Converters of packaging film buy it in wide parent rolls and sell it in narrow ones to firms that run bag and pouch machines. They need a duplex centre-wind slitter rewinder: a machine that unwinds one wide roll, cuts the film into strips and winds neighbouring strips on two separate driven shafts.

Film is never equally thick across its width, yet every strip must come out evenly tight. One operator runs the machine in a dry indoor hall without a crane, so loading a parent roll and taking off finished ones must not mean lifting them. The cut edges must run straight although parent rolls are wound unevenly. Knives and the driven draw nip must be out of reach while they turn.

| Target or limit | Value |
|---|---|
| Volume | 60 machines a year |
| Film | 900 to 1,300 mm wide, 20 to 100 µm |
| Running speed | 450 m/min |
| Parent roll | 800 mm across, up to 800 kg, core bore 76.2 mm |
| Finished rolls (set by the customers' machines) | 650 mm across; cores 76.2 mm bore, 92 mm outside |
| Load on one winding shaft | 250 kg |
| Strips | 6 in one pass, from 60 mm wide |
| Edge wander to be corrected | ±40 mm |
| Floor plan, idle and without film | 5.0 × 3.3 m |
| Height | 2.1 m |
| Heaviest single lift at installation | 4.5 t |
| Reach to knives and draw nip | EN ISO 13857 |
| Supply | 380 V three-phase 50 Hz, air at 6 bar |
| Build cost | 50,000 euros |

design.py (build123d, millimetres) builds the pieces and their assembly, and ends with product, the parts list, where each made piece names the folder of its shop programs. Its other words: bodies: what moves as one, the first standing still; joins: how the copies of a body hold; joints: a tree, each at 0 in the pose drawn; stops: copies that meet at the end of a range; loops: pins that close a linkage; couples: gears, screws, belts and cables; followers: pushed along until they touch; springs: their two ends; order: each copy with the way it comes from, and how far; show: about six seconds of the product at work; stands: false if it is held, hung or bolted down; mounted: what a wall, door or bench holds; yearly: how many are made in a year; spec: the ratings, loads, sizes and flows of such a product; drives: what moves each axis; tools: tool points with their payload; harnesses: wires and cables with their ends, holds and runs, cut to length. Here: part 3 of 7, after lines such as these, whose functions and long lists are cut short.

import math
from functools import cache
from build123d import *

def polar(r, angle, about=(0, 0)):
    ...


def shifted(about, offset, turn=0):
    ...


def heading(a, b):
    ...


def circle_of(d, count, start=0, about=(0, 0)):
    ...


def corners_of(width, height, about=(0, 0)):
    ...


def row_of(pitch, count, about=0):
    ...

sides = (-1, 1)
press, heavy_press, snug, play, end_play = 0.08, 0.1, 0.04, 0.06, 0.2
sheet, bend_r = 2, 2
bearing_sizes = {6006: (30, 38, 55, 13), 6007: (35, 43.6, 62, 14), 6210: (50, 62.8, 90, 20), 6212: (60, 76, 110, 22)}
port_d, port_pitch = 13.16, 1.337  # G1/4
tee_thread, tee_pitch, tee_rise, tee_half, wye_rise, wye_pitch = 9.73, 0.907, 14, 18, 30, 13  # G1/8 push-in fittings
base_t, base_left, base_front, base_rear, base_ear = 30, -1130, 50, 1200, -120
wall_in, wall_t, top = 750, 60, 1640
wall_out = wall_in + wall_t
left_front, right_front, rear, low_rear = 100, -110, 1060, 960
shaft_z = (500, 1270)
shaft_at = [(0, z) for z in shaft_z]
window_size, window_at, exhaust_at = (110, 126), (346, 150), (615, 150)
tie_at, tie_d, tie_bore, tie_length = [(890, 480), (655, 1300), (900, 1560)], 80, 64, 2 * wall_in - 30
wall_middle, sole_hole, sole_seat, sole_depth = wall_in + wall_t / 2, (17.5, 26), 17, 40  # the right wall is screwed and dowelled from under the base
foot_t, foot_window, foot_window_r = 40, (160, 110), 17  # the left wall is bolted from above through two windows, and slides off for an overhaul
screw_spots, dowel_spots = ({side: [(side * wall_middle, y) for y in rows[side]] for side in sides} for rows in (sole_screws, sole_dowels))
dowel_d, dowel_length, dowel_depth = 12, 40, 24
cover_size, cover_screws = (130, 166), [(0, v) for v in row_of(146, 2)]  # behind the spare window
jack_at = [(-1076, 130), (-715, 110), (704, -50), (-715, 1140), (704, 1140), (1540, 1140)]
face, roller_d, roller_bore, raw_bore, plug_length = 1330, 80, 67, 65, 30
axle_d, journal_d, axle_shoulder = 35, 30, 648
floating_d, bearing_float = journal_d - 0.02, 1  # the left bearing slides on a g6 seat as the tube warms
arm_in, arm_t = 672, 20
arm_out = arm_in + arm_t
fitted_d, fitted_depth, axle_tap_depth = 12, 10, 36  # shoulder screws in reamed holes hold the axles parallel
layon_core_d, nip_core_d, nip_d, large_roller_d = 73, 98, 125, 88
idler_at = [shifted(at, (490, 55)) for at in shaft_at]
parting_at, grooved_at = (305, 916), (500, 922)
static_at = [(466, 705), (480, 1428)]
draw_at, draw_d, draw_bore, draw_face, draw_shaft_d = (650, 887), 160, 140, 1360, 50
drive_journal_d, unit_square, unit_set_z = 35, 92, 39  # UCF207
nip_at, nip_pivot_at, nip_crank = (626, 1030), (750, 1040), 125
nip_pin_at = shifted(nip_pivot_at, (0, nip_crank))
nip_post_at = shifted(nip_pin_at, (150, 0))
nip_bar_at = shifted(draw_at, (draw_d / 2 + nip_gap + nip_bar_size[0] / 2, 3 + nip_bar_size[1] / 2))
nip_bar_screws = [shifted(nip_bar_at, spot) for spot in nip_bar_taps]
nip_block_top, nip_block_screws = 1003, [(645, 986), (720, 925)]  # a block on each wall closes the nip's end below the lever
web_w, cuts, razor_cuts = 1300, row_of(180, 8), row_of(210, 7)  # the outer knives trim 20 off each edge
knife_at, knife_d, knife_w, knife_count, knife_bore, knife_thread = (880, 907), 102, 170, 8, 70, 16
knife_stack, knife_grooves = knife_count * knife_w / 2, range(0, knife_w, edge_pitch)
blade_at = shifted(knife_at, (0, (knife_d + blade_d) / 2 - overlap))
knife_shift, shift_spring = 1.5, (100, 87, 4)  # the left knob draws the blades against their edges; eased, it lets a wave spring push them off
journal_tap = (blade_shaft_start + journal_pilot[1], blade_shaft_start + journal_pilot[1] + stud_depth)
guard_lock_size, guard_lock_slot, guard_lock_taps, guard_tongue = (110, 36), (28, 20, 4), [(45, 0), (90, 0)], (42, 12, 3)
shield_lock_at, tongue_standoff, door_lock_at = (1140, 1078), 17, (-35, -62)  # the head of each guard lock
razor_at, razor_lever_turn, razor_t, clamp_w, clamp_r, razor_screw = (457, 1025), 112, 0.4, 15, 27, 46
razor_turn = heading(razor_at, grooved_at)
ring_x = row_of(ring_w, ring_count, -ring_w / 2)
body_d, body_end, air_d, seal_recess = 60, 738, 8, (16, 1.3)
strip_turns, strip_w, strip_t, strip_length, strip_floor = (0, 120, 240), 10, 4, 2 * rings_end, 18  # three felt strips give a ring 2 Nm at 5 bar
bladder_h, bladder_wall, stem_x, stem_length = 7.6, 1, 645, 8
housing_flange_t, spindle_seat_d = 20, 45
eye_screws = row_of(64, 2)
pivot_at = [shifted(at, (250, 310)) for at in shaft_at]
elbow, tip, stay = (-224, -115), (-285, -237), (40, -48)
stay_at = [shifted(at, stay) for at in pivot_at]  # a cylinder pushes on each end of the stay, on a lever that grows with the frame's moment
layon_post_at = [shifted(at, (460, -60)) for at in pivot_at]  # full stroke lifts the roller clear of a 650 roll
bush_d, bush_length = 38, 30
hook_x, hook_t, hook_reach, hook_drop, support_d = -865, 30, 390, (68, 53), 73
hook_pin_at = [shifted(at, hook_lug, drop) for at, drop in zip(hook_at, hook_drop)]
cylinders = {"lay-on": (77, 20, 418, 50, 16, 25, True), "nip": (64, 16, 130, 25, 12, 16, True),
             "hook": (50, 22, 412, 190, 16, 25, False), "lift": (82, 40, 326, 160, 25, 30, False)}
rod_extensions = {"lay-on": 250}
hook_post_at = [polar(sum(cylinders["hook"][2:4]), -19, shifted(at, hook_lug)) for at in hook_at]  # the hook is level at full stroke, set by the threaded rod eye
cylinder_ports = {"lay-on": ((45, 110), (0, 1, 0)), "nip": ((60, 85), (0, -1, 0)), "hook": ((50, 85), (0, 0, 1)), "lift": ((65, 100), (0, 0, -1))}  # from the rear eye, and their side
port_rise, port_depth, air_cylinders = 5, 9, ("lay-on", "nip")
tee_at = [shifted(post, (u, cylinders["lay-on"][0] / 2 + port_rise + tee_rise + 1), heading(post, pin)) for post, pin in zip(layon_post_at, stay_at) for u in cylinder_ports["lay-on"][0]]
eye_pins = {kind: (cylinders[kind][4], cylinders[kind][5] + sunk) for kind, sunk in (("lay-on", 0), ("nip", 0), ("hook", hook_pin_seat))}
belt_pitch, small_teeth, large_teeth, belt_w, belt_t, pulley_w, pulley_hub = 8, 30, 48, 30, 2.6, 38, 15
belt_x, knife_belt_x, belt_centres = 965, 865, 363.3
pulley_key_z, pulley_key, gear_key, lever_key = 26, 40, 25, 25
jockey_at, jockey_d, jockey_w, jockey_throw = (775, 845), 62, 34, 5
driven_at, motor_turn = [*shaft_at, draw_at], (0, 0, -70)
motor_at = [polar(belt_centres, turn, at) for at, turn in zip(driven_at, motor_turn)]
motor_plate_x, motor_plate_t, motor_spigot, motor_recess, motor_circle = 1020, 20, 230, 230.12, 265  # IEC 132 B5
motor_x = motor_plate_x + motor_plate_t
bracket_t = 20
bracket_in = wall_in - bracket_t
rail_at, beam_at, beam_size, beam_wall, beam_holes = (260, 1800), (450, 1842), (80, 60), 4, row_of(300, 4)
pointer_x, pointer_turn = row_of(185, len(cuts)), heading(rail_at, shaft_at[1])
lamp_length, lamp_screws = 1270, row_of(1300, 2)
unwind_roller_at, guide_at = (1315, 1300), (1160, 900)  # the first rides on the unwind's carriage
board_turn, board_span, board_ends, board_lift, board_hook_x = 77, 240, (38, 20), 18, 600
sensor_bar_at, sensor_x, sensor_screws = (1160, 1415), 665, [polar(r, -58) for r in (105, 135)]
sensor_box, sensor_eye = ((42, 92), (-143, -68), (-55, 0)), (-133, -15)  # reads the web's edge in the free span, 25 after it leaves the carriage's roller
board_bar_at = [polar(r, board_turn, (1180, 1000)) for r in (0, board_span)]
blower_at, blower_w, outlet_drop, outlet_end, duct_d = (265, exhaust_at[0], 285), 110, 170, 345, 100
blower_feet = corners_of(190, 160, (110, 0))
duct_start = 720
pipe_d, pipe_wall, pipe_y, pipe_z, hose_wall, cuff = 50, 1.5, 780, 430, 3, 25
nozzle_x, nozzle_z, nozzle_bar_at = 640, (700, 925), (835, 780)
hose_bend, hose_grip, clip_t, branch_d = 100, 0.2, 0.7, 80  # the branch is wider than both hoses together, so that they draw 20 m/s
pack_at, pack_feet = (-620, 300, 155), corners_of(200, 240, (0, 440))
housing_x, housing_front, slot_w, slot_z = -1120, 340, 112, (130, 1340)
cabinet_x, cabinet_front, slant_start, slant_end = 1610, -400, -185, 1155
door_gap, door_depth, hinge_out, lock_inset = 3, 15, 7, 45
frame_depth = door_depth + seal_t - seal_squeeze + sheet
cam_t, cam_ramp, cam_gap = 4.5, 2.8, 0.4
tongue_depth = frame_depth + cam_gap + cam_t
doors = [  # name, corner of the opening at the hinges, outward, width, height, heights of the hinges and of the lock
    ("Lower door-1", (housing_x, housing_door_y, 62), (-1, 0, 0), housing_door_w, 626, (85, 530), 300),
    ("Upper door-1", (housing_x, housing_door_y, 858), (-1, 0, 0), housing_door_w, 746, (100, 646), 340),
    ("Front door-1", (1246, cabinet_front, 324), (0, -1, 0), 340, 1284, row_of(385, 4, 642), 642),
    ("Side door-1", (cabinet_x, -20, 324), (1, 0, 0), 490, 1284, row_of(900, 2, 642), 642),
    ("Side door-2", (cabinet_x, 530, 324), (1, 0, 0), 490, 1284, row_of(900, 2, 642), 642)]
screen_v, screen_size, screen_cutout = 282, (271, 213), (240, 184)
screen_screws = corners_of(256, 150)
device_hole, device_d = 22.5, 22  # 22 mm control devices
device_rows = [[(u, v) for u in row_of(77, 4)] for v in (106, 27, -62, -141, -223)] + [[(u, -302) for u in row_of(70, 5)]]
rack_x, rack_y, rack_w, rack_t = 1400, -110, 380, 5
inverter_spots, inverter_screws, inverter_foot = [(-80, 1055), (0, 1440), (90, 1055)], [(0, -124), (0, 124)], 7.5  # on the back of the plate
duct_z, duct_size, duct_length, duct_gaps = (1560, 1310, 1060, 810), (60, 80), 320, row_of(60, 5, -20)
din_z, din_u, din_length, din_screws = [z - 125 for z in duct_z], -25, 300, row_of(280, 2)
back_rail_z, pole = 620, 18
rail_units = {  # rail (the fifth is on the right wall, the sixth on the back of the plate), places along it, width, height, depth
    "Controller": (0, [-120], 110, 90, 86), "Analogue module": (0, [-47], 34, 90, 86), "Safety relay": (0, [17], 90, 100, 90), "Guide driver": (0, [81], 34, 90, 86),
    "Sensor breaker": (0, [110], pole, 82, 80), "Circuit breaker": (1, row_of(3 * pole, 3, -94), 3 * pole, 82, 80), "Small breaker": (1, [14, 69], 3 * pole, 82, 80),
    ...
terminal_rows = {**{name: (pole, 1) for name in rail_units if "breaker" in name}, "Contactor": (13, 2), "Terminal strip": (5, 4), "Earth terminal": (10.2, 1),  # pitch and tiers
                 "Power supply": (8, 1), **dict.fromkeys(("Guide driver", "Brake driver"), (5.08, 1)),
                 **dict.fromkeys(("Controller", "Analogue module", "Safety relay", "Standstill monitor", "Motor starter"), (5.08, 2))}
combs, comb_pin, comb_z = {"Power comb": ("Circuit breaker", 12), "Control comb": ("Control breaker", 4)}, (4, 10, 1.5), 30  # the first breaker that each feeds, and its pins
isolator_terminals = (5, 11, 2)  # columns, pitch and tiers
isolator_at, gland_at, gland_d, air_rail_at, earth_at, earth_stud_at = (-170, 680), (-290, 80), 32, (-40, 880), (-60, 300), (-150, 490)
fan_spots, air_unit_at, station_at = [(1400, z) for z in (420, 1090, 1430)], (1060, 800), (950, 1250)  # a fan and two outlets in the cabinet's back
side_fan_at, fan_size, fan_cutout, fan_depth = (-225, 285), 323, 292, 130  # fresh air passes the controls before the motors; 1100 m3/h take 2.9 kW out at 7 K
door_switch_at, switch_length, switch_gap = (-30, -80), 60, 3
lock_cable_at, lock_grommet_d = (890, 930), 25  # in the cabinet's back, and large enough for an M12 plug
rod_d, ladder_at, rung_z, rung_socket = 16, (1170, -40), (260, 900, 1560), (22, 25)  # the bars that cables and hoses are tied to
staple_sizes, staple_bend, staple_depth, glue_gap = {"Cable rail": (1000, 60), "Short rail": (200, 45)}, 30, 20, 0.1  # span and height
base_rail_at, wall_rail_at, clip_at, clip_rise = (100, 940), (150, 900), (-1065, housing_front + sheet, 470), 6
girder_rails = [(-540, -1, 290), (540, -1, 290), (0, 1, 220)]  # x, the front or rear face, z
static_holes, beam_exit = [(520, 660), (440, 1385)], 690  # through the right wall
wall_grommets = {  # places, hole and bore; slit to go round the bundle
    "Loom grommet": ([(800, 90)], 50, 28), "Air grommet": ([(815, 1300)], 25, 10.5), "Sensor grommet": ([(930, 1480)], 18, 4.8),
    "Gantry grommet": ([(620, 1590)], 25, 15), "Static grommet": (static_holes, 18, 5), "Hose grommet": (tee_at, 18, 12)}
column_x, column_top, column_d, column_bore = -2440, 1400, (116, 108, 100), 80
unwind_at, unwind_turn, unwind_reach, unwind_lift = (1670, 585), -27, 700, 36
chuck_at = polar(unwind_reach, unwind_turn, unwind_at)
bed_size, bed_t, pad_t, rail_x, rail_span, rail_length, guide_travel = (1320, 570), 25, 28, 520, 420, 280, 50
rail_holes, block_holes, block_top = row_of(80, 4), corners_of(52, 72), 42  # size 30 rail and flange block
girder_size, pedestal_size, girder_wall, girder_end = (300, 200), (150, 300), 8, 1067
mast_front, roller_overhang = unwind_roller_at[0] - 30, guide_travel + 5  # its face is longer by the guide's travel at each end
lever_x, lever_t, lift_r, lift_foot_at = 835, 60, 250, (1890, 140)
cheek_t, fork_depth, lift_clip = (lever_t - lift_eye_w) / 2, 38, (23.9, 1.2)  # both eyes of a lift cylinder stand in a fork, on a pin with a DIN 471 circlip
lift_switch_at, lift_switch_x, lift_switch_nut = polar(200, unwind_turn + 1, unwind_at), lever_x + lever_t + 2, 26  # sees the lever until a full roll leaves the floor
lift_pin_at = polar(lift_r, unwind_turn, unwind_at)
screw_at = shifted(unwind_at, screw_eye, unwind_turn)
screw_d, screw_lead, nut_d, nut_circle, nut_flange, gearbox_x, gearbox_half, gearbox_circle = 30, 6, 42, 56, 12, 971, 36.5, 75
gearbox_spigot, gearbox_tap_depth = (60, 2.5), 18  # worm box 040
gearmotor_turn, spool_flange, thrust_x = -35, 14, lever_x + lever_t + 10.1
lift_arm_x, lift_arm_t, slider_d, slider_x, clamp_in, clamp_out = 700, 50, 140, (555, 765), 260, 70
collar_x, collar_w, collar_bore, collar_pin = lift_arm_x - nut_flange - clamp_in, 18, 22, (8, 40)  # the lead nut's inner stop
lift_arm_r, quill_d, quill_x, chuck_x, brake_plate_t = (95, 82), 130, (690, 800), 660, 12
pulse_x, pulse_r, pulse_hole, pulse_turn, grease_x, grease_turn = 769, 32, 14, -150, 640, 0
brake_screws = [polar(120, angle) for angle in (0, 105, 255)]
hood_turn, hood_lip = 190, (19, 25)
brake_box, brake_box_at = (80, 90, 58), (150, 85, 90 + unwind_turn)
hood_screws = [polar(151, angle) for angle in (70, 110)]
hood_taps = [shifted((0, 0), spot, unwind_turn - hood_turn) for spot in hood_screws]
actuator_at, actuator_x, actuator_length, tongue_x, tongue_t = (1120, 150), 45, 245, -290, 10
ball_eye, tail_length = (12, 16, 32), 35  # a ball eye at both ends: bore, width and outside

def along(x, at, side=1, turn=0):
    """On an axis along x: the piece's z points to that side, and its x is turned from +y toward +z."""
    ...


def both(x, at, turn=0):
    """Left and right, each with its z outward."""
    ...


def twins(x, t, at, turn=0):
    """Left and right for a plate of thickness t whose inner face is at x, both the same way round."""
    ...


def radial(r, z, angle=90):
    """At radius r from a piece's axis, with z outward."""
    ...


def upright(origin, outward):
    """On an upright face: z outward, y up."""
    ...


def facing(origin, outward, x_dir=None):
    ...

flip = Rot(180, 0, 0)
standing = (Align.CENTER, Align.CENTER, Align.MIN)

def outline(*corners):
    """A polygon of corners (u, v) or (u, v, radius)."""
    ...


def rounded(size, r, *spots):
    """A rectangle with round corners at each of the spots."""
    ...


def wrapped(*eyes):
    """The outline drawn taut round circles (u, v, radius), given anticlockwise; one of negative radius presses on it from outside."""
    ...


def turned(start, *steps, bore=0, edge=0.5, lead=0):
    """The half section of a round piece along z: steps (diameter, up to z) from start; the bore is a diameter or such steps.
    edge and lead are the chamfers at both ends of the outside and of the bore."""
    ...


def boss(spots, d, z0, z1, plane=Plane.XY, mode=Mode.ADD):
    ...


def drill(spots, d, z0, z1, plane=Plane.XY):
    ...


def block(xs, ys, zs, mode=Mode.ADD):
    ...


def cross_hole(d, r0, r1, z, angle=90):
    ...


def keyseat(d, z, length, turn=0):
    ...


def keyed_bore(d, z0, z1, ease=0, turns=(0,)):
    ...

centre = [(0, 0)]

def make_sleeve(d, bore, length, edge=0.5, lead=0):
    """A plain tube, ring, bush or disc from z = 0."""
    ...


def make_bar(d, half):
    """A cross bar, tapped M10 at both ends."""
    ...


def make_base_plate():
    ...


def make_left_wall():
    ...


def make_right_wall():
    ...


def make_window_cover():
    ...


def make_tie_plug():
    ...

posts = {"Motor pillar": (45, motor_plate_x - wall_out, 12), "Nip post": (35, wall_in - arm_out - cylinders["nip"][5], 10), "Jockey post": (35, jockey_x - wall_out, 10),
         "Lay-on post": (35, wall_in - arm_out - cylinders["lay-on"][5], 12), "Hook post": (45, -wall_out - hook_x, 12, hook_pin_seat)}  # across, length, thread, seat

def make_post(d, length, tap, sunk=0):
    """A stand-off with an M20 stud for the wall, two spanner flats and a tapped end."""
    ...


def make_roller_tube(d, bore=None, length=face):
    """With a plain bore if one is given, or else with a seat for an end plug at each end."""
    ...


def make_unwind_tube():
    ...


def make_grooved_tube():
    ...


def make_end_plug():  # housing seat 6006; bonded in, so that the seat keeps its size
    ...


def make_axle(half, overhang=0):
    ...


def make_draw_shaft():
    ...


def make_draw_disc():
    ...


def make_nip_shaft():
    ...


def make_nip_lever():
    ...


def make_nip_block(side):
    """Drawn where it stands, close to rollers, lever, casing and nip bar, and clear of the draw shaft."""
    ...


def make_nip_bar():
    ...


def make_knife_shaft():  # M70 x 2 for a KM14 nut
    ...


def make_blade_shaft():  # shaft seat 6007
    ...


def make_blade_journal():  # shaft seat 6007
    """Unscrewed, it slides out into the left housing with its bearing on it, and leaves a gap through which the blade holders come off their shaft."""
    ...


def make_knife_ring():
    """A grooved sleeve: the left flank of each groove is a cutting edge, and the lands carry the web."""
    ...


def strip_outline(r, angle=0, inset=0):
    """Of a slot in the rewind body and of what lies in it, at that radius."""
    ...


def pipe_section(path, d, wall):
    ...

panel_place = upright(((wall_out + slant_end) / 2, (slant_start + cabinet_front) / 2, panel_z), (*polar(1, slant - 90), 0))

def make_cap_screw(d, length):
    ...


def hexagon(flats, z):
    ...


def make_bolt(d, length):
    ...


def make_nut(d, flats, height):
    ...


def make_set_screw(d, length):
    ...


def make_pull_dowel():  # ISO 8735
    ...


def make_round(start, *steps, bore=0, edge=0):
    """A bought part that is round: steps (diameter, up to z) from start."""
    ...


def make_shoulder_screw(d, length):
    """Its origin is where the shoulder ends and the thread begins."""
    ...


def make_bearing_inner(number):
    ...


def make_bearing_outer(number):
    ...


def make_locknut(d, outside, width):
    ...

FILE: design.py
def make_cable_clip():
    with BuildPart() as part:
        extrude(rounded((20, 20), 3, (0, 0)), 2)
        boss([(0, clip_rise)], 9, -5, 5, Plane.XZ)
        drill([(0, clip_rise)], 5.3, -5, 5, Plane.XZ)
    return part.part


def make_wall_grommet(name):
    _, d, bore = wall_grommets[name]
    return make_round(0, (d + 0.4, wall_t), (d + 8, wall_t + 4), bore=bore, edge=1.5)


@cache
def make_grease_nipple():  # DIN 71412 A M6
    with BuildPart() as part:
        revolve(turned(-5.5, (6, 0), (4.5, 6), (6.5, 10), edge=1), Axis.Z)
        extrude(hexagon(7, 0), 3)
    return part.part


# Bought units

@cache
def make_bearing_unit():  # UCF207
    with BuildPart() as part:
        with BuildSketch():
            RectangleRounded(117, 117, 12)
        extrude(amount=16)
        boss(centre, 92, 0, 34)
        drill(centre, 48.1, 0, 34)
        drill(corners_of(unit_square, unit_square), 14, 0, 16)
    return part.part


@cache
def make_bearing_insert():
    with BuildPart() as part:
        revolve(turned(1.5, (48, 44.4), bore=drive_journal_d), Axis.Z)
        cross_hole(8, 0, 24, unit_set_z)
    return part.part


def pulley_r(teeth):
    return (belt_pitch * teeth / math.pi - 1.37) / 2


@cache
def make_pulley(teeth, bore):  # 8M
    r = pulley_r(teeth)
    with BuildPart() as part:
        with BuildSketch():
            Circle(r)
            with PolarLocations(r - 0.8, teeth):
                Circle(2.6, mode=Mode.SUBTRACT)
        extrude(amount=pulley_w)
        for z in (0, pulley_w - 2):
            boss(centre, 2 * r + 8, z, z + 2)
        boss(centre, bore + 26, pulley_w, pulley_w + pulley_hub)
        keyed_bore(bore, 0, pulley_w + pulley_hub)
        cross_hole(8, 0, bore, pulley_w + pulley_hub / 2)
    return part.part


@cache
def make_belt(small_at, *jockeys):
    """From the large pulley round the small one; a jockey presses on the back of its slack strand."""
    with BuildPart() as part:
        for back, mode in ((belt_t, Mode.ADD), (0, Mode.SUBTRACT)):
            extrude(wrapped((0, 0, pulley_r(large_teeth) + back), *[(*at, back - belt_t - jockey_d / 2) for at in jockeys], (*small_at, pulley_r(small_teeth) + back)), belt_w, mode=mode)
    return part.part


def make_jockey_hub():
    """Turned on its screw, which lies off centre, it takes up the belt."""
    with BuildPart() as part:
        revolve(turned(0, (34, 10), (44, jockey_w - 10), (34, jockey_w)), Axis.Z)
        extrude(hexagon(30, jockey_w), 6)
        drill([(jockey_throw, 0)], 10.5, 0, jockey_w + 6)
    return part.part


def make_jockey():
    with BuildPart() as part:
        revolve(turned(1, (jockey_d, jockey_w - 1), bore=[(34.1, 9.95), (44.1, jockey_w - 9.95), (34.1, jockey_w - 1)]), Axis.Z)
    return part.part


def cooling_fins(d, z0, z1, count):
    with Locations((0, 0, z0)):
        with PolarLocations(d / 2 - 8, count):
            Box(16, 3, z1 - z0, align=standing)


def fan_grille(d, z, depth):
    drill(circle_of(0.7 * d, 12) + circle_of(0.36 * d, 6), 0.14 * d, z, z + depth)


@cache
def make_motor():  # IEC 132 B5
    with BuildPart() as part:
        revolve(turned(-4, (motor_spigot - snug, 0), (300, 14), (200, 60), (232, 300), (260, 395), bore=[(38.1, 60), (0, 395)], edge=1), Axis.Z)
        cooling_fins(260, 65, 300, 16)
        block((-55, 55), (-185, -100), (90, 200))
        fan_grille(250, 395, -4)
        extrude(Plane.YZ * wrapped((110, 180, 14), (152, 180, 22)), 6, both=True)  # lifting eye
        drill([(152, 180)], 25, -6, 6, Plane.YZ)
        drill(circle_of(motor_circle, 4, 45), 14.5, 0, 14)
    return part.part


@cache
def make_motor_shaft():
    with BuildPart() as part:
        revolve(turned(-80, (38, 60), edge=1), Axis.Z)
        keyseat(38, belt_x + pulley_key_z - motor_x, pulley_key)
    return part.part


@cache
def make_union_body():
    with BuildPart() as part:
        revolve(turned(11, (42, 70), bore=[(15.1, 29.9), (28.1, 40.1), (6, 70)], edge=2), Axis.Z)
    return part.part


@cache
def make_union_rotor():
    with BuildPart() as part:
        revolve(turned(-12, (port_d, 0), (15, 30), (28, 40)), Axis.Z)
        extrude(hexagon(22, 0), 10)
        drill(centre, 6, -12, 40)
    return part.part


@cache
def make_bladder():  # its slot and its felt strip back it on all four sides
    stem = Plane(radial(0, stem_x, 0))
    with BuildPart() as part:
        extrude(strip_outline(strip_floor, inset=0.1), bladder_h)
        boss(centre, air_d - 0.3, strip_floor - stem_length, strip_floor, stem)
        extrude(strip_outline(strip_floor + bladder_wall, inset=0.1 + bladder_wall), bladder_h - 2 * bladder_wall, mode=Mode.SUBTRACT)
        drill(centre, 5.5, 0, strip_floor + bladder_wall, stem)
    return part.part


def cylinder_eye(pin, width, way):
    extrude(wrapped((0, 0, pin + 2), (way * 1.5 * pin, 0, 0.6 * pin)), width / 2 - 0.1, both=True)
    drill(centre, pin, -width, width)


def ports_of(kind):
    spots, side = cylinder_ports[kind]
    return [facing(Vector(u, 0, 0) + Vector(side) * (cylinders[kind][0] / 2 + port_rise), side) for u in spots]


@cache
def make_barrel(kind):
    """From its rear eye along x."""
    across, rod, closed, stroke, pin, width, square = cylinders[kind]
    start, end = 1.8 * pin, closed - 2.6 * pin - rod_extensions.get(kind, 0)
    with BuildPart() as part:
        with BuildSketch(Plane.YZ.offset(start)):
            RectangleRounded(across, across, 10) if square else Circle(across / 2)
        extrude(amount=end - start)
        cylinder_eye(pin, width, 1)
        with Locations(*ports_of(kind)):
            Cylinder(9, 8, align=(Align.CENTER, Align.CENTER, Align.MAX))
        with Locations(ports_of(kind)[kind == "nip"]):  # the check valve, on the port that carries the weight
            Box(22, 26, 12, align=(Align.CENTER, Align.CENTER, Align.MAX))
        drill(centre, rod + 0.1, end - stroke - 30, end, Plane.YZ)
        for place in ports_of(kind) * (kind in air_cylinders):
            drill(centre, tee_thread, -port_depth, 0, Plane(place))
    return part.part


@cache
def make_rod(kind):
    """From its eye along -x."""
    _, rod, _, stroke, pin, width, _ = cylinders[kind]
    with BuildPart() as part:
        boss(centre, rod, -1.7 * pin, -2.6 * pin - stroke - 30 - rod_extensions.get(kind, 0), Plane.YZ)
        cylinder_eye(pin, width, -1)
    return part.part


@cache
def make_port_tee():
    with BuildPart() as part:
        boss(centre, tee_thread, -6, tee_rise)
        extrude(hexagon(13, 0), 5)
        boss([(0, tee_rise)], 12, -tee_half, tee_half, Plane.YZ)
    return part.part


@cache
def make_port_wye():
    with BuildPart() as part:
        boss(centre, tee_thread, -6, tee_rise)
        extrude(hexagon(13, 0), 5)
        with BuildSketch(Plane.XY.offset(wye_rise)):
            SlotCenterToCenter(wye_pitch, 12)
        extrude(amount=-20)
    return part.part


def make_blower():
    """z points forward along its shaft, y up."""
    half, floor = blower_w / 2, base_t - blower_at[2]
    spiral = [polar(140 + 85 * k / 8, 45 * k - 90) for k in range(9)]
    with BuildPart() as part:
        with BuildSketch(Plane.XY.offset(-half)):
            with BuildLine():
                for k in range(0, 8, 2):
                    ThreePointArc(*spiral[k:k + 3])
                Line(spiral[8], spiral[0])
            make_face()
        extrude(amount=blower_w)
        chamfer(part.edges().filter_by(GeomType.CIRCLE), 14)
        with Locations((0, 0, half)):
            with PolarLocations(85, 6, 30):
                Box(90, 6, 12)
        outlet = [(-outlet_drop, 0)]
        boss(outlet, duct_d + 8, -12, outlet_end - 45, Plane.YZ)
        boss(outlet, 136, outlet_end - 45, outlet_end - 27, Plane.YZ)
        boss(outlet, duct_d, outlet_end - 27, outlet_end, Plane.YZ)
        block((-5, 225), (floor, floor + 12), (-100, 100))
        block((30, 190), (floor, -outlet_drop - 40), (-25, 25))
        drill([(u, -v) for u, v in blower_feet], 11, -floor, -floor - 12, Plane.XZ)
        boss(centre, branch_d + 16, -half - 25, -half)
        drill(centre, 264, -40, 40)
        drill(centre, branch_d + 0.2, -half - 25, 0)
        drill(centre, 20, 0, half + 6)
        drill(outlet, duct_d - 8, 0, outlet_end, Plane.YZ)
    return part.part


def make_blower_motor():
    start = blower_w / 2
    with BuildPart() as part:
        revolve(turned(start, (76, start + 8), (104, start + 40), (96, start + 165), (128, start + 225), bore=[(19.1, start + 60), (0, start + 225)], edge=5), Axis.Z)
        cooling_fins(120, start + 50, start + 165, 16)
        fan_grille(120, start + 225, -4)
        block((-30, 30), (-85, -40), (start + 70, start + 130))  # terminal box
    return part.part


def make_blower_wheel():
    with BuildPart() as part:
        revolve(turned(0, (50, 30), (250, 34), (19, blower_w / 2 + 60), edge=0), Axis.Z)
        with PolarLocations(72, 6):
            Box(100, 3, 62)
    return part.part


def make_exhaust_hose():
    run, rise = duct_start - blower_at[0] - outlet_end, exhaust_at[1] - blower_at[2] + outlet_drop
    with BuildPart() as part:
        with BuildLine(Plane.XZ) as path:
            Line((-cuff, 0), (0, 0))
            first = TangentArc((0, 0), (run / 2, rise / 2), tangent=(1, 0))
            TangentArc((run / 2, rise / 2), (run, rise), tangent=first % 1)
            Line((run, rise), (run + cuff, rise))
        sweep(pipe_section(path.wire(), duct_d + 2 * hose_wall, hose_wall), path.wire())
    return part.part


def make_power_pack():
    """Motor, valve block and tank in line; z points forward from the fan cover, y up."""
    floor = base_t - pack_at[2]
    with BuildPart() as part:
        revolve(turned(-600, (180, -340), (120, -240), (136, -70), (164, 0), edge=8), Axis.Z)
        cooling_fins(160, -230, -70, 16)
        fan_grille(155, 0, -4)
        block((-70, 70), (floor, 80), (-340, -245))
        for v in row_of(48, 3, 8):  # directional valves with a coil at each end
            block((-112, -70), (v - 22, v + 22), (-322, -263))
            boss([(-92, v)], 36, -362, -223)
        boss([(-40, -292)], 14, -80, -100, Plane.XZ)  # pressure gauge
        boss([(-40, 122)], 50, -304, -280)
        boss([(0, -530)], 28, -80, -105, Plane.XZ)  # filler and breather
        boss([(0, -530)], 46, -105, -128, Plane.XZ)
        boss([(0, 40), (0, -62)], 26, -608, -600)  # sight glass and drain plug
        block((-60, 60), (floor, -60), (-570, -550))
        block((-115, 115), (floor, floor + 12), (-580, -300))
        drill([(u, -v) for u, v in pack_feet], 11, -floor, -floor - 12, Plane.XZ)
    return part.part


@cache
def make_roll_sensor():
    with BuildPart() as part:
        with BuildSketch():
            SlotOverall(88, 50)
        extrude(amount=6)
        with BuildSketch():
            RectangleRounded(46, 48, 6)
        extrude(amount=70)
        boss([(0, 38)], 38, 20, 48, Plane.XZ)
        drill([(u, 0) for u in eye_screws], 6.6, 0, 6)
    return part.part


def make_edge_sensor():
    with BuildPart() as part:
        block(*sensor_box)
        fillet(part.edges().filter_by(Axis.Z), 3)
        drill([sensor_eye], 12, sensor_box[0][1] - 1, sensor_box[0][1], Plane.YZ)
        drill(sensor_screws, 6, 0, -12)
    return part.part


def make_lamp():
    with BuildPart() as part:
        extrude(outline((-30, 0), (-42, -45), (42, -45), (30, 0)), lamp_length / 2, both=True)
        block((-15, 15), (-3, 0), (lamp_screws[0] - 12, lamp_screws[1] + 12))
        drill([(0, x) for x in lamp_screws], 4.5, 0, 3, Plane.XZ)
    return part.part


def make_lamp_diffuser():
    with BuildPart() as part:
        extrude(outline((-42, -45), (-42, -86, 30), (42, -86, 30), (42, -45)), lamp_length / 2, both=True)
    return part.part


def rail_section(ease):
    half = [(14 + ease, 0), (14 + ease, 9), (9 + ease, 13), (9 + ease, 16), (14 + ease, 20), (14 + ease, 26 + ease)]
    return Plane.YZ * outline(*half, *[(-u, v) for u, v in half[::-1]])


@cache
def make_rail():
    with BuildPart() as part:
        extrude(rail_section(0), rail_length / 2, both=True)
        drill([(u, 0) for u in rail_holes], 9, 0, 14)
        drill([(u, 0) for u in rail_holes], 14, 14, 26)
    return part.part


@cache
def make_rail_block():
    with BuildPart() as part:
        block((-36, 36), (-45, 45), (6, block_top))
        block((-49, 49), (-30, 30), (6, block_top - 2))  # end caps with wipers
        boss([(0, block_top - 8)], 6.5, 49, 61, Plane.YZ)  # grease nipple
        extrude(rail_section(0.05), 50, both=True, mode=Mode.SUBTRACT)
        drill(block_holes, 10, block_top, block_top - 18)
    return part.part


@cache
def make_lead_screw():  # Tr30 x 6, with a thrust collar
    thrust = lever_x + lever_t
    with BuildPart() as part:
        revolve(turned(collar_x - collar_w, (collar_bore - play, collar_x), (screw_d, thrust + 0.1), (44, thrust + 10), (25 - play, gearbox_x - 6), (18, gearbox_x + 2 * gearbox_half)), Axis.Z)
        cross_hole(collar_pin[0], -screw_d, screw_d, collar_x - collar_w / 2, 0)
        keyseat(18, gearbox_x + gearbox_half, 40)
    return part.part


@cache
def make_lead_nut():
    with BuildPart() as part:
        revolve(turned(-nut_flange, (70, 0), (nut_d, lift_arm_t - 4), bore=screw_d + 0.1), Axis.Z)
        drill(circle_of(nut_circle, 4), 6.6, -nut_flange, 0)
    return part.part


@cache
def make_gearbox():  # worm box 040
    with BuildPart() as part:
        extrude(outline((-50, -50, 14), (50, -50, 14), (50, 71, 14), (-50, 71, 14)), gearbox_half - 3, both=True)
        boss(centre, 88, -gearbox_half, gearbox_half)
        boss(centre, gearbox_spigot[0] - snug, -gearbox_half - gearbox_spigot[1], gearbox_half + gearbox_spigot[1])
        boss([(40, 0)], 56, -56, 62, Plane.YZ)
        boss([(40, 0)], 90, 62, 70, Plane.YZ)
        drill(centre, 30.1, -2 * gearbox_half, 2 * gearbox_half)
        drill(centre, 63, -10.1, 10.1)
        for side in sides:
            drill(circle_of(gearbox_circle, 4, 45), 6, side * gearbox_half, side * (gearbox_half - 16))
    return part.part


@cache
def make_gearbox_sleeve():
    with BuildPart() as part:
        revolve(turned(-39, (30, -10), (62, 10), (30, 41), (45, 55), edge=0), Axis.Z)  # ends in the torque limiter's ring nut
        keyed_bore(18, -39, 55)
    return part.part


@cache
def make_clamp_motor():  # IEC 63 B14
    with BuildPart() as part:
        revolve(turned(0, (90, 15), (100, 140), (120, 200), edge=4), Axis.Z)
        cooling_fins(120, 20, 140, 16)
        block((40, 85), (-30, 30), (30, 90))  # terminal box
    return part.part


def make_brake():
    """Powder brake with a hollow shaft; x lies along the arm."""
    with BuildPart() as part:
        revolve(turned(0, (280, 25), (320, 140), (250, 170), bore=[(80, 20), (55.1, 69.9), (182, 100.1), (55.1, 170)], edge=4), Axis.Z)
        cooling_fins(348, 30, 135, 24)
        with Locations((0, 0, 170)):
            with PolarLocations(80, 12):
                Box(70, 5, 16)
        with Locations(radial(*brake_box_at)):  # terminal box
            Box(*brake_box, align=standing)
        drill(brake_screws, 12, 0, 22)
        drill(hood_taps, 6, hood_lip[1], hood_lip[1] + 14)
    return part.part


def make_brake_rotor():
    with BuildPart() as part:
        boss(centre, 55, 21, 165)
        boss(centre, 180, 70, 100)
        keyed_bore(drive_journal_d, 21, 165)
    return part.part


def make_brake_fan():
    """Hood, scroll and motor on top of the brake; y is up."""
    with BuildPart() as part:
        extrude(Plane.XY.offset(10) * outline((-125, 110), (125, 110), (125, 170, 15), (60, 235, 15), (-60, 235, 15), (-125, 170, 15)), 150)
        drill(centre, 348.1, 0, hood_lip[0])
        drill(centre, 348.1, hood_lip[1], 170)
        drill(centre, 281, *hood_lip)
        drill(hood_screws, 6.6, *hood_lip)
        block((-45, 20), (230, 300), (85, 135))
        boss([(0, 305)], 130, 80, 140)
        boss([(0, 305)], 70, -60, 80)
    return part.part


def actuator_eye(plane, reach):
    bore, width, across = ball_eye
    extrude(plane * wrapped((0, 0, across / 2), (reach, 0, 10)), width / 2 - 2, both=True)
    boss(centre, bore + 6, -width / 2, width / 2, plane)
    drill(centre, bore, -width, width, plane)


def make_actuator():
    with BuildPart() as part:
        with BuildSketch():
            RectangleRounded(80, 90, 10)
        extrude(amount=actuator_length)
        block((-40, 40), (0, 65), (0, 90))
        drill(centre, 25.1, 60, actuator_length)
        actuator_eye(Plane(radial(0, -tail_length, 0)), tail_length)
    return part.part


def make_actuator_rod():
    with BuildPart() as part:
        boss(centre, 25, tail_length, 220)
        actuator_eye(Plane(radial(0, 0)), tail_length)
    return part.part


@cache
def make_hinge_half(way):
    """The pin half (way -1) is welded to the housing, the socket half (way 1) to the door; z is the pin, y outward."""
    with BuildPart() as part:
        boss(centre, 12, 0, way * 32)
        block((-way * door_gap / 2, -way * 14), (-hinge_out, -1), (0, way * 32))
        boss(centre, 6 if way < 0 else 6.1, 0, 22 + way, mode=Mode.ADD if way < 0 else Mode.SUBTRACT)
    return part.part


@cache
def make_lock_spindle():
    with BuildPart() as part:
        boss(centre, 14, cam_t - tongue_depth, 4)
        block((-4, 4), (-4, 4), (1.8 - tongue_depth, 0))
        block((-5, 5), (-1, 1), (1, 4), Mode.SUBTRACT)
        drill(centre, 5, -tongue_depth, -12)
    return part.part


@cache
def make_lock_tongue():
    with BuildPart() as part:
        extrude(outline((-10, -9, 5), (lock_inset, -9, 5), (lock_inset, 9, 5), (-10, 9, 5)), cam_t)
        for side in sides:  # ramps that draw the door onto its seal
            extrude(Plane.YZ.offset(lock_inset) * outline((side, cam_t), (side * 9, cam_t), (side * 9, cam_t - cam_ramp)), 20, dir=(-1, 0, 0), mode=Mode.SUBTRACT)
        block((-4.05, 4.05), (-4.05, 4.05), (1.5, cam_t), Mode.SUBTRACT)
        drill(centre, 5.5, 0, 2)
    return part.part


@cache
def make_device(*steps, grip=0):
    """A panel device on a 22 mm threaded neck: its round head, and a finger grip of that length if it is turned."""
    with BuildPart() as part:
        revolve(turned(-45, (20, -14), (device_d, 0), *steps, edge=1.5), Axis.Z)
        if grip:
            with BuildSketch(Plane.XY.offset(steps[-1][1])):
                SlotOverall(grip, 9)
            extrude(amount=14)
    return part.part


@cache
def make_gauge():
    with BuildPart() as part:
        revolve(turned(-30, (port_d, -14), (device_d, 0), (54, 16), bore=[(0, 13), (47, 16)]), Axis.Z)
        with Locations((0, 0, 13)):
            with PolarLocations(19, 11, -45, 297):
                Box(5, 0.8, 0.6, mode=Mode.SUBTRACT)
            with PolarLocations(6, 1, 45):
                Box(22, 2, 2)
    return part.part


def make_touchscreen():
    with BuildPart() as part:
        with BuildSketch():
            RectangleRounded(*screen_size, 6)
        extrude(amount=9)
        with BuildSketch():
            Rectangle(*screen_cutout)
        extrude(amount=-32)
        block((-111, 111), (-70, 70), (7, 9), Mode.SUBTRACT)
        drill([(0, -86)], 8, 8, 9)
        drill(screen_screws, 4, 0, 7)
    return part.part


@cache
def make_inverter():
    with BuildPart() as part:
        block((-18, 18), (-132, 132), (0, inverter_foot))
        block((-70, 70), (-114, 114), (0, 165))
        block((-30, 30), (10, 95), (165, 170))  # keypad with display, keys and knob
        block((-24, 24), (70, 88), (169, 170), Mode.SUBTRACT)
        with Locations((0, 28, 170)), GridLocations(16, 13, 3, 2):
            Box(11, 8, 2)
        boss([(0, 54)], 14, 170, 174)
        with Locations((0, 114, 30)), GridLocations(9, 1, 14, 1):  # the heat sink's outlet
            Box(5, 16, 40, mode=Mode.SUBTRACT)
        with Locations((0, 40, 110)), GridLocations(140, 10, 2, 10):  # side vents
            Box(6, 4, 60, mode=Mode.SUBTRACT)
        block((-70, 70), (-41, -40), (164, 165), Mode.SUBTRACT)  # seam of the terminal cover
        drill(inverter_screws, 5.5, 0, inverter_foot)
    return part.part


@cache
def make_din_rail():  # 35 x 7.5
    half = [(13.5, 0), (13.5, 6.5), (17.5, 6.5), (17.5, 7.5), (12.5, 7.5), (12.5, 1)]
    with BuildPart() as part:
        extrude(Plane.YZ * outline(*half, *[(-u, v) for u, v in half[::-1]]), din_length / 2, both=True)
        drill([(u, 0) for u in din_screws], 5.5, 0, 1)
    return part.part

@cache
def make_rail_unit(name):  # snaps on a DIN rail
    width, height, depth = rail_units[name][2:]
    shoulder, (pitch, tiers) = depth - 15, terminal_rows.get(name, (0, 0))
    nose = min(22, height / 2 - 7 * tiers - 1)
    with BuildPart() as part:
        block((-width / 2, width / 2), (-height / 2, height / 2), (4, shoulder))
        block((-width / 2, width / 2), (-nose, nose), (4, depth))
        if pitch:  # a well over each terminal
            with Locations(*[(0, side * (height / 2 + nose) / 2, shoulder) for side in sides]), GridLocations(pitch, 7, int(width / pitch), tiers):
                Box(pitch / 2, 4.5, 10, mode=Mode.SUBTRACT)
        if "breaker" in name:  # the linked toggle, and behind each upper terminal a spring socket of its own for the comb
            block((4 - width / 2, width / 2 - 4), (2, 9), (depth, depth + 8))
            with Locations((0, (height - comb_pin[1]) / 2, comb_z)), GridLocations(pole, 1, width // pole, 1):
                Box(*comb_pin[:2], comb_pin[2] - snug, mode=Mode.SUBTRACT)
        elif pitch:  # the field for lamps and labels
            block((4 - width / 2, width / 2 - 4), (-nose / 2, nose / 2), (depth - 1.5, depth), Mode.SUBTRACT)
        block((-width, width), (-16.8, 16.8), (4, 7.5), Mode.SUBTRACT)
        block((-width, width), (-17.6, 17.6), (6.4, 7.5), Mode.SUBTRACT)
    return part.part


def make_comb(name):
    """Drawn where it lies on the first of its breakers."""
    breaker, pins = combs[name]
    width, height = rail_units[breaker][2:4]
    with BuildPart() as part:
        with Locations(((pins * pole - width) / 2, height / 2, comb_z)):
            Box(pins * pole - 2, 12, 14, align=(Align.CENTER, Align.MIN, Align.CENTER))
            with GridLocations(pole, 1, pins, 1):
                Box(*comb_pin, align=(Align.CENTER, Align.MAX, Align.CENTER))
    return part.part


@cache
def make_duct(length, gap, *spots, both_sides=True):  # with its lid; the fingers are broken out where wires enter
    width, depth = duct_size
    with BuildPart() as part:
        Box(length, width, depth, align=standing)
        block((-length, length), (1.5 - width / 2, width / 2 - 1.5), (1.5, depth - 1.5), Mode.SUBTRACT)
        for u in spots:
            block((u - gap / 2, u + gap / 2), (-width * both_sides, width), (10, depth - 6), Mode.SUBTRACT)
    return part.part


def make_isolator():
    columns, pitch, tiers = isolator_terminals
    with BuildPart() as part:
        block((-30, 30), (-35, 35), (-55, 0))
        boss(centre, device_d, 0, 14)
        with Locations(*[(0, side * 24, -55) for side in sides]), GridLocations(pitch, 9, columns, tiers):  # a well over each terminal
            Box(pitch / 2, 6, 10, mode=Mode.SUBTRACT)
    return part.part


def make_isolator_handle():  # takes a padlock
    with BuildPart() as part:
        extrude(rounded((66, 66), 6, (0, 0)), 5)
        boss(centre, 54, 0, 16)
        extrude(rounded((14, 56), 5, (0, 0)), 30)
        drill(centre, device_d, 0, 13)
        drill([(18, 23)], 7, -10, 10, Plane.YZ)
    return part.part


def make_gland():  # M32 x 1.5
    with BuildPart() as part:
        revolve(turned(-11, (gland_d, 0), (36, 30), edge=1), Axis.Z)
        extrude(hexagon(40, 0), 6)
        drill(centre, 18.4, -11, 30)
    return part.part


@cache
def make_filter(depth):  # snaps into its cut-out
    body = fan_cutout - 0.4
    with BuildPart() as part:
        extrude(rounded((fan_size, fan_size), 6, (0, 0)), 8)
        block((-body / 2, body / 2), (-body / 2, body / 2), (-depth, 0))
        block((-20, 20), (-body / 2 - 0.7, body / 2 + 0.7), (-sheet - 3, -sheet - 0.1))
        block((2 - body / 2, body / 2 - 2), (2 - body / 2, body / 2 - 2), (-depth, 4), Mode.SUBTRACT)
        with GridLocations(142, 16, 2, 17):
            Box(136, 11, 20, mode=Mode.SUBTRACT)
    return part.part


def make_air_unit():  # filter, regulator and dump valve; its outlet leads through the neck
    with BuildPart() as part:
        block((-75, 75), (-25, 25), (0, 56))
        boss(centre, device_d, -14, 0)
        boss([(-25, 30)], 44, 25, 140, Plane.XZ)
        boss([(-25, 30)], 36, -25, -80, Plane.XZ)
        block((25, 60), (25, 70), (12, 44))
        boss([(-25, 0)], 42, 56, 76)
        drill([(0, 28)], port_d, -75, -60, Plane.YZ)  # G1/4
    return part.part


def make_unwind_station():  # emergency stop, lift and the two chuck arms
    with BuildPart() as part:
        extrude(rounded((72, 200), 8, (0, 0)), 56)
        boss(centre, device_d, -14, 0)
        boss([(0, v) for v in row_of(46, 4)], 29, 56, 70)
        boss([(0, 69)], 40, 70, 88)
    return part.part


@cache
def make_proximity_switch(nut):  # sensor M12 with its locknut so far behind its face
    with BuildPart() as part:
        revolve(turned(0, (12, switch_length)), Axis.Z)
        extrude(hexagon(17, nut), 4)
    return part.part


@cache
def make_guard_lock():
    """Lies along x from its head, which takes the tongue from the end or from the side that it is screwed to."""
    (length, across), (depth, width, t) = guard_lock_size, guard_lock_slot
    middle = row_of(t, 2, across / 2)
    with BuildPart() as part:
        block((0, length), (-across / 2, across / 2), (0, across))
        fillet(part.edges().filter_by(Axis.X), 3)
        block((0, depth), (-width / 2, width / 2), middle, Mode.SUBTRACT)
        block(middle, (-width / 2, width / 2), (0, depth), Mode.SUBTRACT)
        drill(guard_lock_taps, 5, 0, 14)
    return part.part


@cache
def make_guard_tongue():
    length, width, t = guard_tongue
    with BuildPart() as part:
        Box(12, 30, 4, align=standing)
        Box(t, width, length, align=standing)
        block((-t, t), (-3, 3), (length - 12, length - 5), Mode.SUBTRACT)
    return part.part


def make_bow_handle():
    with BuildPart() as part:
        with BuildLine(Plane.XZ) as path:
            FilletPolyline((-60, 0), (-60, 40), (60, 40), (60, 0), radius=15)
        with BuildSketch():
            with Locations((-60, 0)):
                Circle(5)
        sweep(path=path.wire())
    return part.part


# Where the modules stand

layon_at = [shifted(at, spot) for at in pivot_at for spot in (elbow, tip)]
roller_at = [unwind_roller_at, guide_at, *idler_at, parting_at, grooved_at, *pivot_at, *layon_at, nip_at]
arm_places = [place for at in pivot_at for place in twins(arm_in, arm_t, at)]
nip_lever_places = twins(arm_in, arm_t, nip_pivot_at)
lever_places = twins(lever_x, lever_t, unwind_at, unwind_turn)
nipple_places = [place * radial(slider_d / 2, grease_x, grease_turn) for place in both(0, unwind_at, unwind_turn)]
unit_places = both(wall_out, draw_at) + both(wall_out, knife_at)
motor_places = [along(motor_x, at, 1, turn) for at, turn in zip(motor_at, motor_turn)]
pulley_places = [*[(along(belt_x, at), spindle_seat_d) for at in shaft_at], (along(belt_x, draw_at), drive_journal_d), *[(along(belt_x, at), 38) for at in motor_at],
                 (along(knife_belt_x, draw_at), drive_journal_d), (along(knife_belt_x, knife_at), drive_journal_d)]
ring_places = [along(x, at, 1, k * 30) for at in shaft_at for k, x in enumerate(ring_x)]
blade_places = [along(x, blade_at) for x in cuts]
blade_bearing_places = [along(-wall_in, blade_at, -1), along(wall_in - knife_shift, blade_at)]
board_place = along(0, board_bar_at[0], 1, board_turn)
razor_places = [along(x + razor_t / 2, razor_at, 1, razor_turn) for x in razor_cuts]
pointer_places = [along(x - clamp_w / 2, rail_at, 1, pointer_turn) for x in pointer_x]
sensor_place = along(sensor_x, sensor_bar_at)
nozzle_clamp_places = [along(side * nozzle_x - clamp_w / 2, nozzle_bar_at, 1, 180) for side in sides]
clamp_knob = radial(axle_d / 2 + 16, clamp_w / 2, 180)
pedestal_places = [Pos(0, unwind_at[0]) * Rot(0, 0, 90 - 90 * side) for side in sides]
blower_place, pack_place, rack_place = (upright(at, (0, -1, 0)) for at in (blower_at, pack_at, (rack_x, rack_y, 0)))
outlet_at = (blower_at[1], blower_at[2] - outlet_drop)
brake_place, hood_place = (along(-quill_x[1], chuck_at, -1, turn) for turn in (unwind_turn, hood_turn))
swivel_places = [Pos(column_x, 0, z) for z in shaft_z]
fork_half = ball_eye[1] / 2 + tongue_t
actuator_eyes = [upright((actuator_x + tail_length, *actuator_at), (0, 1, 0)), Pos(tongue_x, *actuator_at)]
door_places = [upright(corner, outward) for _, corner, outward, *_ in doors]
hinge_places = [place * Location(Plane((door_gap / 2, v, hinge_out), x_dir=(-1, 0, 0), z_dir=(0, 1, 0))) for place, door in zip(door_places, doors) for v in door[5]]
lock_places = [place * Pos(door[3] - lock_inset, door[6]) for place, door in zip(door_places, doors)]
device_places = [[panel_place * Pos(u, v, sheet) for u, v in row] for row in device_rows]
din_places = [*[rack_place * Pos(din_u, z, rack_t) for z in din_z], along(wall_out, air_rail_at, 1, 90), upright((rack_x, rack_y, back_rail_z), (0, 1, 0))]
inverter_places = [upright((rack_x + u, rack_y, z), (0, 1, 0)) for u, z in inverter_spots]
isolator_place, gland_place = (upright((cabinet_x, *at), (1, 0, 0)) for at in (isolator_at, gland_at))
fan_place, *outlet_places, air_unit_place, station_place = (upright((x, rear, z), (0, 1, 0)) for x, z in (*fan_spots, air_unit_at, station_at))
fan_places = [fan_place, upright((cabinet_x, *side_fan_at), (1, 0, 0))]
earth_places = [along(wall_out, earth_at), along(cabinet_x - sheet, earth_stud_at, -1)]
door_switch_places = [lock_places[k] * Pos(lock_inset, 0) * Pos(*door_switch_at, -sheet - switch_gap) * flip for k in range(3)]
guard_lock_places = [*[place * facing((lock_inset + door_lock_at[0], door_lock_at[1], -frame_depth), (0, 0, -1), (0, -1, 0)) for place in lock_places[3:]],
                     along(bracket_in, shield_lock_at, -1, -90)]  # both side doors, and the knives' shield
guard_tongue_places = [*[place * Pos(guard_lock_size[1] / 2, 0, sheet - frame_depth) for place in guard_lock_places[:2]],
                       guard_lock_places[2] * facing((-tongue_standoff, 0, guard_lock_size[1] / 2), (1, 0, 0), (0, 0, 1))]
lock_cable_place = upright((lock_cable_at[0], rear, lock_cable_at[1]), (0, 1, 0))
pulse_place = along(0, chuck_at, -1, pulse_turn) * radial(pulse_r, pulse_x, 0)
lift_switch_place = along(lift_switch_x, lift_switch_at)
clamp_motor_places = [along(side * (gearbox_x + gearbox_half), screw_at, 1, gearmotor_turn) * along(70, (40, 0)) for side in sides]
grommet_places = [upright((x, beam_at[0] + way * beam_size[0] / 2, beam_at[1]), (0, way, 0)) for x, way in [*[(x, -1) for x in beam_holes], (beam_exit, 1)]]
arm_edge = unwind_turn - math.degrees(math.acos((lift_arm_r[0] - lift_arm_r[1]) / unwind_reach))
arm_rail_place = facing((-lift_arm_x - lift_arm_t / 2, *shifted(unwind_at, (lift_arm_r[0], 380), arm_edge)), (0, *polar(1, arm_edge)), (0, *polar(1, arm_edge + 90)))
short_rail_places = [*[facing((-980, housing_front + sheet, z), (0, 1, 0), (0, 0, 1)) for z in (540, 980)], arm_rail_place]
rung_places = [facing((ladder_at[0], rear - sheet, z), (0, -1, 0)) for z in rung_z]
tie_rail_ways = [(0, 0, 1), (0, -1, 0), (0, -1, 0)]
cable_rail_places = [  # base, right wall, the three ties, girder: front left, front right and rear
    Pos(*base_rail_at, base_t - staple_depth), along(wall_out - staple_depth, wall_rail_at, 1, 90),
    *[facing((0, *at), way, (1, 0, 0)) * Pos(0, 0, tie_d / 2) for at, way in zip(tie_at, tie_rail_ways)],
    *[facing((x, unwind_at[0] + way * (girder_size[0] / 2 - girder_wall), z), (0, way, 0), (1, 0, 0)) for x, way, z in girder_rails]]
links = {  # cylinders: x of the lever's face, the side that it looks to, the rear eye, the rod eye
    "lay-on": [(side * arm_out, side, *ends) for ends in zip(layon_post_at, stay_at) for side in sides],
    "nip": [(side * arm_out, side, nip_post_at, nip_pin_at) for side in sides],
    "hook": [(hook_x, -1, *ends) for ends in zip(hook_post_at, hook_pin_at)],
    "lift": [(side * (lever_x + cheek_t), side, lift_foot_at, lift_pin_at) for side in sides]}


def link_places(kind, end):
    return [along(x + side * cylinders[kind][5] / 2, ends[end], 1 if kind in air_cylinders else side, heading(*ends)) for x, side, *ends in links[kind]]


def fitting_places(kind):
    """In both ports of each right cylinder, from where hoses go on to the left one."""
    ports = [Plane(place * port) for place in link_places(kind, 0)[1::2] for port in ports_of(kind)]
    return [facing(port.origin, port.z_dir, (1, 0, 0)) for port in ports]


def roller_ends(x, left_out=0):
    return [along(side * (x + roller_overhang * (at == unwind_roller_at) + left_out * (side < 0)), at, side) for at in roller_at for side in sides]


def pin_places(kind):
    return [along(x, at, side) for x, side, *ends in links[kind] for at in ends]


def lift_pin_places():
    return [along(side * (lever_x + lever_t), at, -side) for side in sides for at in (lift_foot_at, lift_pin_at)]


def inward(x, at):
    return [along(side * x, at, -side) for side in sides]


def lift_frame(places):
    """Left and right on the frame of the upper knives, which stands against the left wall and short of the right one."""
    return [places[0], Pos(-knife_shift, 0) * places[1]]


def on_rail(name):
    row, spots = rail_units[name][:2]
    return [din_places[row] * Pos(u - din_u * (row < len(din_z)), 0) for u in spots]


if __name__ == "__main__":
    assembly = Compound(children=[
        Pos() * make_base_plate(),  # Base plate-1
        along(-wall_out, (0, 0)) * make_left_wall(),  # Left wall-1
        along(wall_in, (0, 0)) * make_right_wall(),  # Right wall-1
        *[Pos(x, y, sole_seat) * flip * make_cap_screw(16, 40) for x, y in screw_spots[1]],  # Wall screw
        *[Pos(x, y, base_t + foot_t) * make_bolt(16, 65) for x, y in screw_spots[-1]],  # Wall bolt
        *[Pos(x, y, base_t - dowel_length / 2) * make_sleeve(dowel_d, 0, dowel_length, 1.2) for x, y in dowel_spots[1]],  # Dowel
        *[Pos(x, y, base_t + foot_t) * make_pull_dowel() for x, y in dowel_spots[-1]],  # Pull dowel
        along(wall_out, window_at) * make_window_cover(),  # Window cover-1
        *[along(wall_out + sheet, shifted(window_at, spot)) * make_cap_screw(6, 12) for spot in cover_screws],  # Cover screw
        *[Pos(x, y, 70) * make_bolt(20, 70) for x, y in jack_at],  # Jack bolt
        *[Pos(x, y, base_t) * make_nut(20, 30, 18) for x, y in jack_at],  # Jack nut
        *[along(0, at) * make_roller_tube(tie_d, tie_bore, tie_length) for at in tie_at],  # Tie tube
        *[place * make_tie_plug() for at in tie_at for place in both(wall_in, at)],  # Tie plug
        *[place * make_cap_screw(16, 90) for at in tie_at for place in both(wall_out, at)],  # Tie screw
        *[place * make_sleeve(bush_d, journal_d, bush_length) for at in (*pivot_at, nip_pivot_at, razor_at) for place in both(wall_in, at)],  # Wall bush
        *[along(0, at) * make_bar(30, wall_in) for at in static_at],  # Static bar
        along(wall_in, *wall_grommets["Loom grommet"][0]) * make_wall_grommet("Loom grommet"),  # Loom grommet-1
        along(wall_in, *wall_grommets["Air grommet"][0]) * make_wall_grommet("Air grommet"),  # Air grommet-1
        along(wall_in, *wall_grommets["Sensor grommet"][0]) * make_wall_grommet("Sensor grommet"),  # Sensor grommet-1
        along(wall_in, *wall_grommets["Gantry grommet"][0]) * make_wall_grommet("Gantry grommet"),  # Gantry grommet-1
        *[along(wall_in, at) * make_wall_grommet("Static grommet") for at in static_holes],  # Static grommet
        *[along(wall_in, at) * make_wall_grommet("Hose grommet") for at in tee_at],  # Hose grommet

        along(0, unwind_roller_at) * make_unwind_tube(),  # Unwind tube-1
        *[along(0, at) * make_roller_tube(roller_d) for at in (guide_at, *idler_at)],  # Idler tube
        along(0, parting_at) * make_roller_tube(large_roller_d),  # Parting tube-1
        along(0, grooved_at) * make_grooved_tube(),  # Grooved tube-1
        *[along(0, at) * make_roller_tube(roller_d) for at in pivot_at],  # Pivot tube
        *[along(0, at) * make_roller_tube(layon_core_d) for at in layon_at],  # Lay-on tube
        *[along(0, at) * make_roller_tube(roller_d, layon_core_d) for at in layon_at],  # Lay-on cover
        along(0, nip_at) * make_roller_tube(nip_core_d),  # Nip tube-1
        along(0, nip_at) * make_roller_tube(nip_d, nip_core_d),  # Nip cover-1
        *[place * make_end_plug() for place in roller_ends(face / 2)],  # End plug
        *[place * make_bearing_inner(6006) for place in roller_ends(axle_shoulder)],  # Roller bearing inner
        *[place * make_bearing_outer(6006) for place in roller_ends(axle_shoulder)],  # Roller bearing outer
        *[place * make_sleeve(35, 28.6, 1.5, 0) for place in roller_ends(axle_shoulder + bearing_sizes[6006][3], bearing_float)],  # Circlip
        along(0, unwind_roller_at) * make_axle(wall_in, roller_overhang),  # Unwind axle-1
        along(0, guide_at) * make_axle(bracket_in),  # Guide axle-1
        *[along(0, at) * make_axle(wall_in) for at in (*idler_at, parting_at, grooved_at)],  # Wall axle
        *[along(0, at) * make_axle(arm_in) for at in (*layon_at, nip_at)],  # Arm axle
        *[place * make_shoulder_screw(fitted_d, wall_t + fitted_depth) for at in (*idler_at, parting_at, grooved_at, unwind_roller_at) for place in both(wall_in - fitted_depth, at)],  # Wall axle screw
        *[place * make_shoulder_screw(fitted_d, arm_t + fitted_depth) for at in (*layon_at, nip_at) for place in both(arm_in - fitted_depth, at)],  # Arm screw
        *[place * make_shoulder_screw(fitted_d, bracket_t + fitted_depth) for place in both(bracket_in - fitted_depth, guide_at)],  # Guide axle screw
        *[place * make_cap_screw(10, 80) for at in (*static_at, nozzle_bar_at) for place in both(wall_out, at)],  # Axle screw

        along(0, draw_at) * make_roller_tube(draw_d, draw_bore, draw_face),  # Draw tube-1
        *[place * make_draw_disc() for place in both(draw_face / 2 - 35, draw_at)],  # Draw disc
        along(0, draw_at) * make_draw_shaft(),  # Draw shaft-1
        *[place * make_bearing_unit() for place in unit_places],  # Flange bearing
        *[place * make_bearing_insert() for place in unit_places],  # Flange bearing insert
        *[place * radial(drive_journal_d / 2 + 6, unit_set_z) * make_set_screw(8, 6) for place in unit_places],  # Insert screw
        *[place * Pos(u, v, 16) * make_cap_screw(12, 35) for place in unit_places for u, v in corners_of(unit_square, unit_square)],  # Flange bearing screw
        along(0, nip_pivot_at) * make_nip_shaft(),  # Nip shaft-1
        *[place * make_nip_lever() for place in nip_lever_places],  # Nip lever
        *[place * radial((journal_d - play) / 2 + 12, arm_t / 2, -90) * make_set_screw(8, 12) for place in nip_lever_places],  # Nip lever screw
        *[place * make_post(*posts["Nip post"]) for place in inward(wall_in, nip_post_at)],  # Nip post
        *[place * make_barrel("nip") for place in link_places("nip", 0)],  # Nip cylinder
        *[place * make_rod("nip") for place in link_places("nip", 1)],  # Nip rod
        *[place * make_shoulder_screw(*eye_pins["nip"]) for pair in zip(inward(arm_out + cylinders["nip"][5], nip_post_at), both(arm_out, nip_pin_at)) for place in pair],  # Nip pin
        *[place * make_port_wye() for place in fitting_places("nip")],  # Port wye
        along(0, nip_bar_at) * make_nip_bar(),  # Nip bar-1
        *[place * make_cap_screw(8, 80) for at in nip_bar_screws for place in both(wall_out, at)],  # Nip bar screw
        along(0, (0, 0)) * make_nip_block(-1),  # Left nip block-1
        along(0, (0, 0)) * make_nip_block(1),  # Right nip block-1
        *[place * make_cap_screw(8, 80) for at in nip_block_screws for place in both(wall_out, at)],  # Nip block screw

        along(0, knife_at) * make_knife_shaft(),  # Knife shaft-1
        *[along(x, knife_at) * make_knife_ring() for x in row_of(knife_w, knife_count, -knife_w / 2)],  # Knife ring
        along(-knife_stack, knife_at, -1) * make_locknut(knife_bore, 92, 12),  # Knife nut-1
        along(0, blade_at) * make_blade_shaft(),  # Blade shaft-1
        along(journal_tap[0], blade_at, -1) * make_blade_journal(),  # Blade journal-1
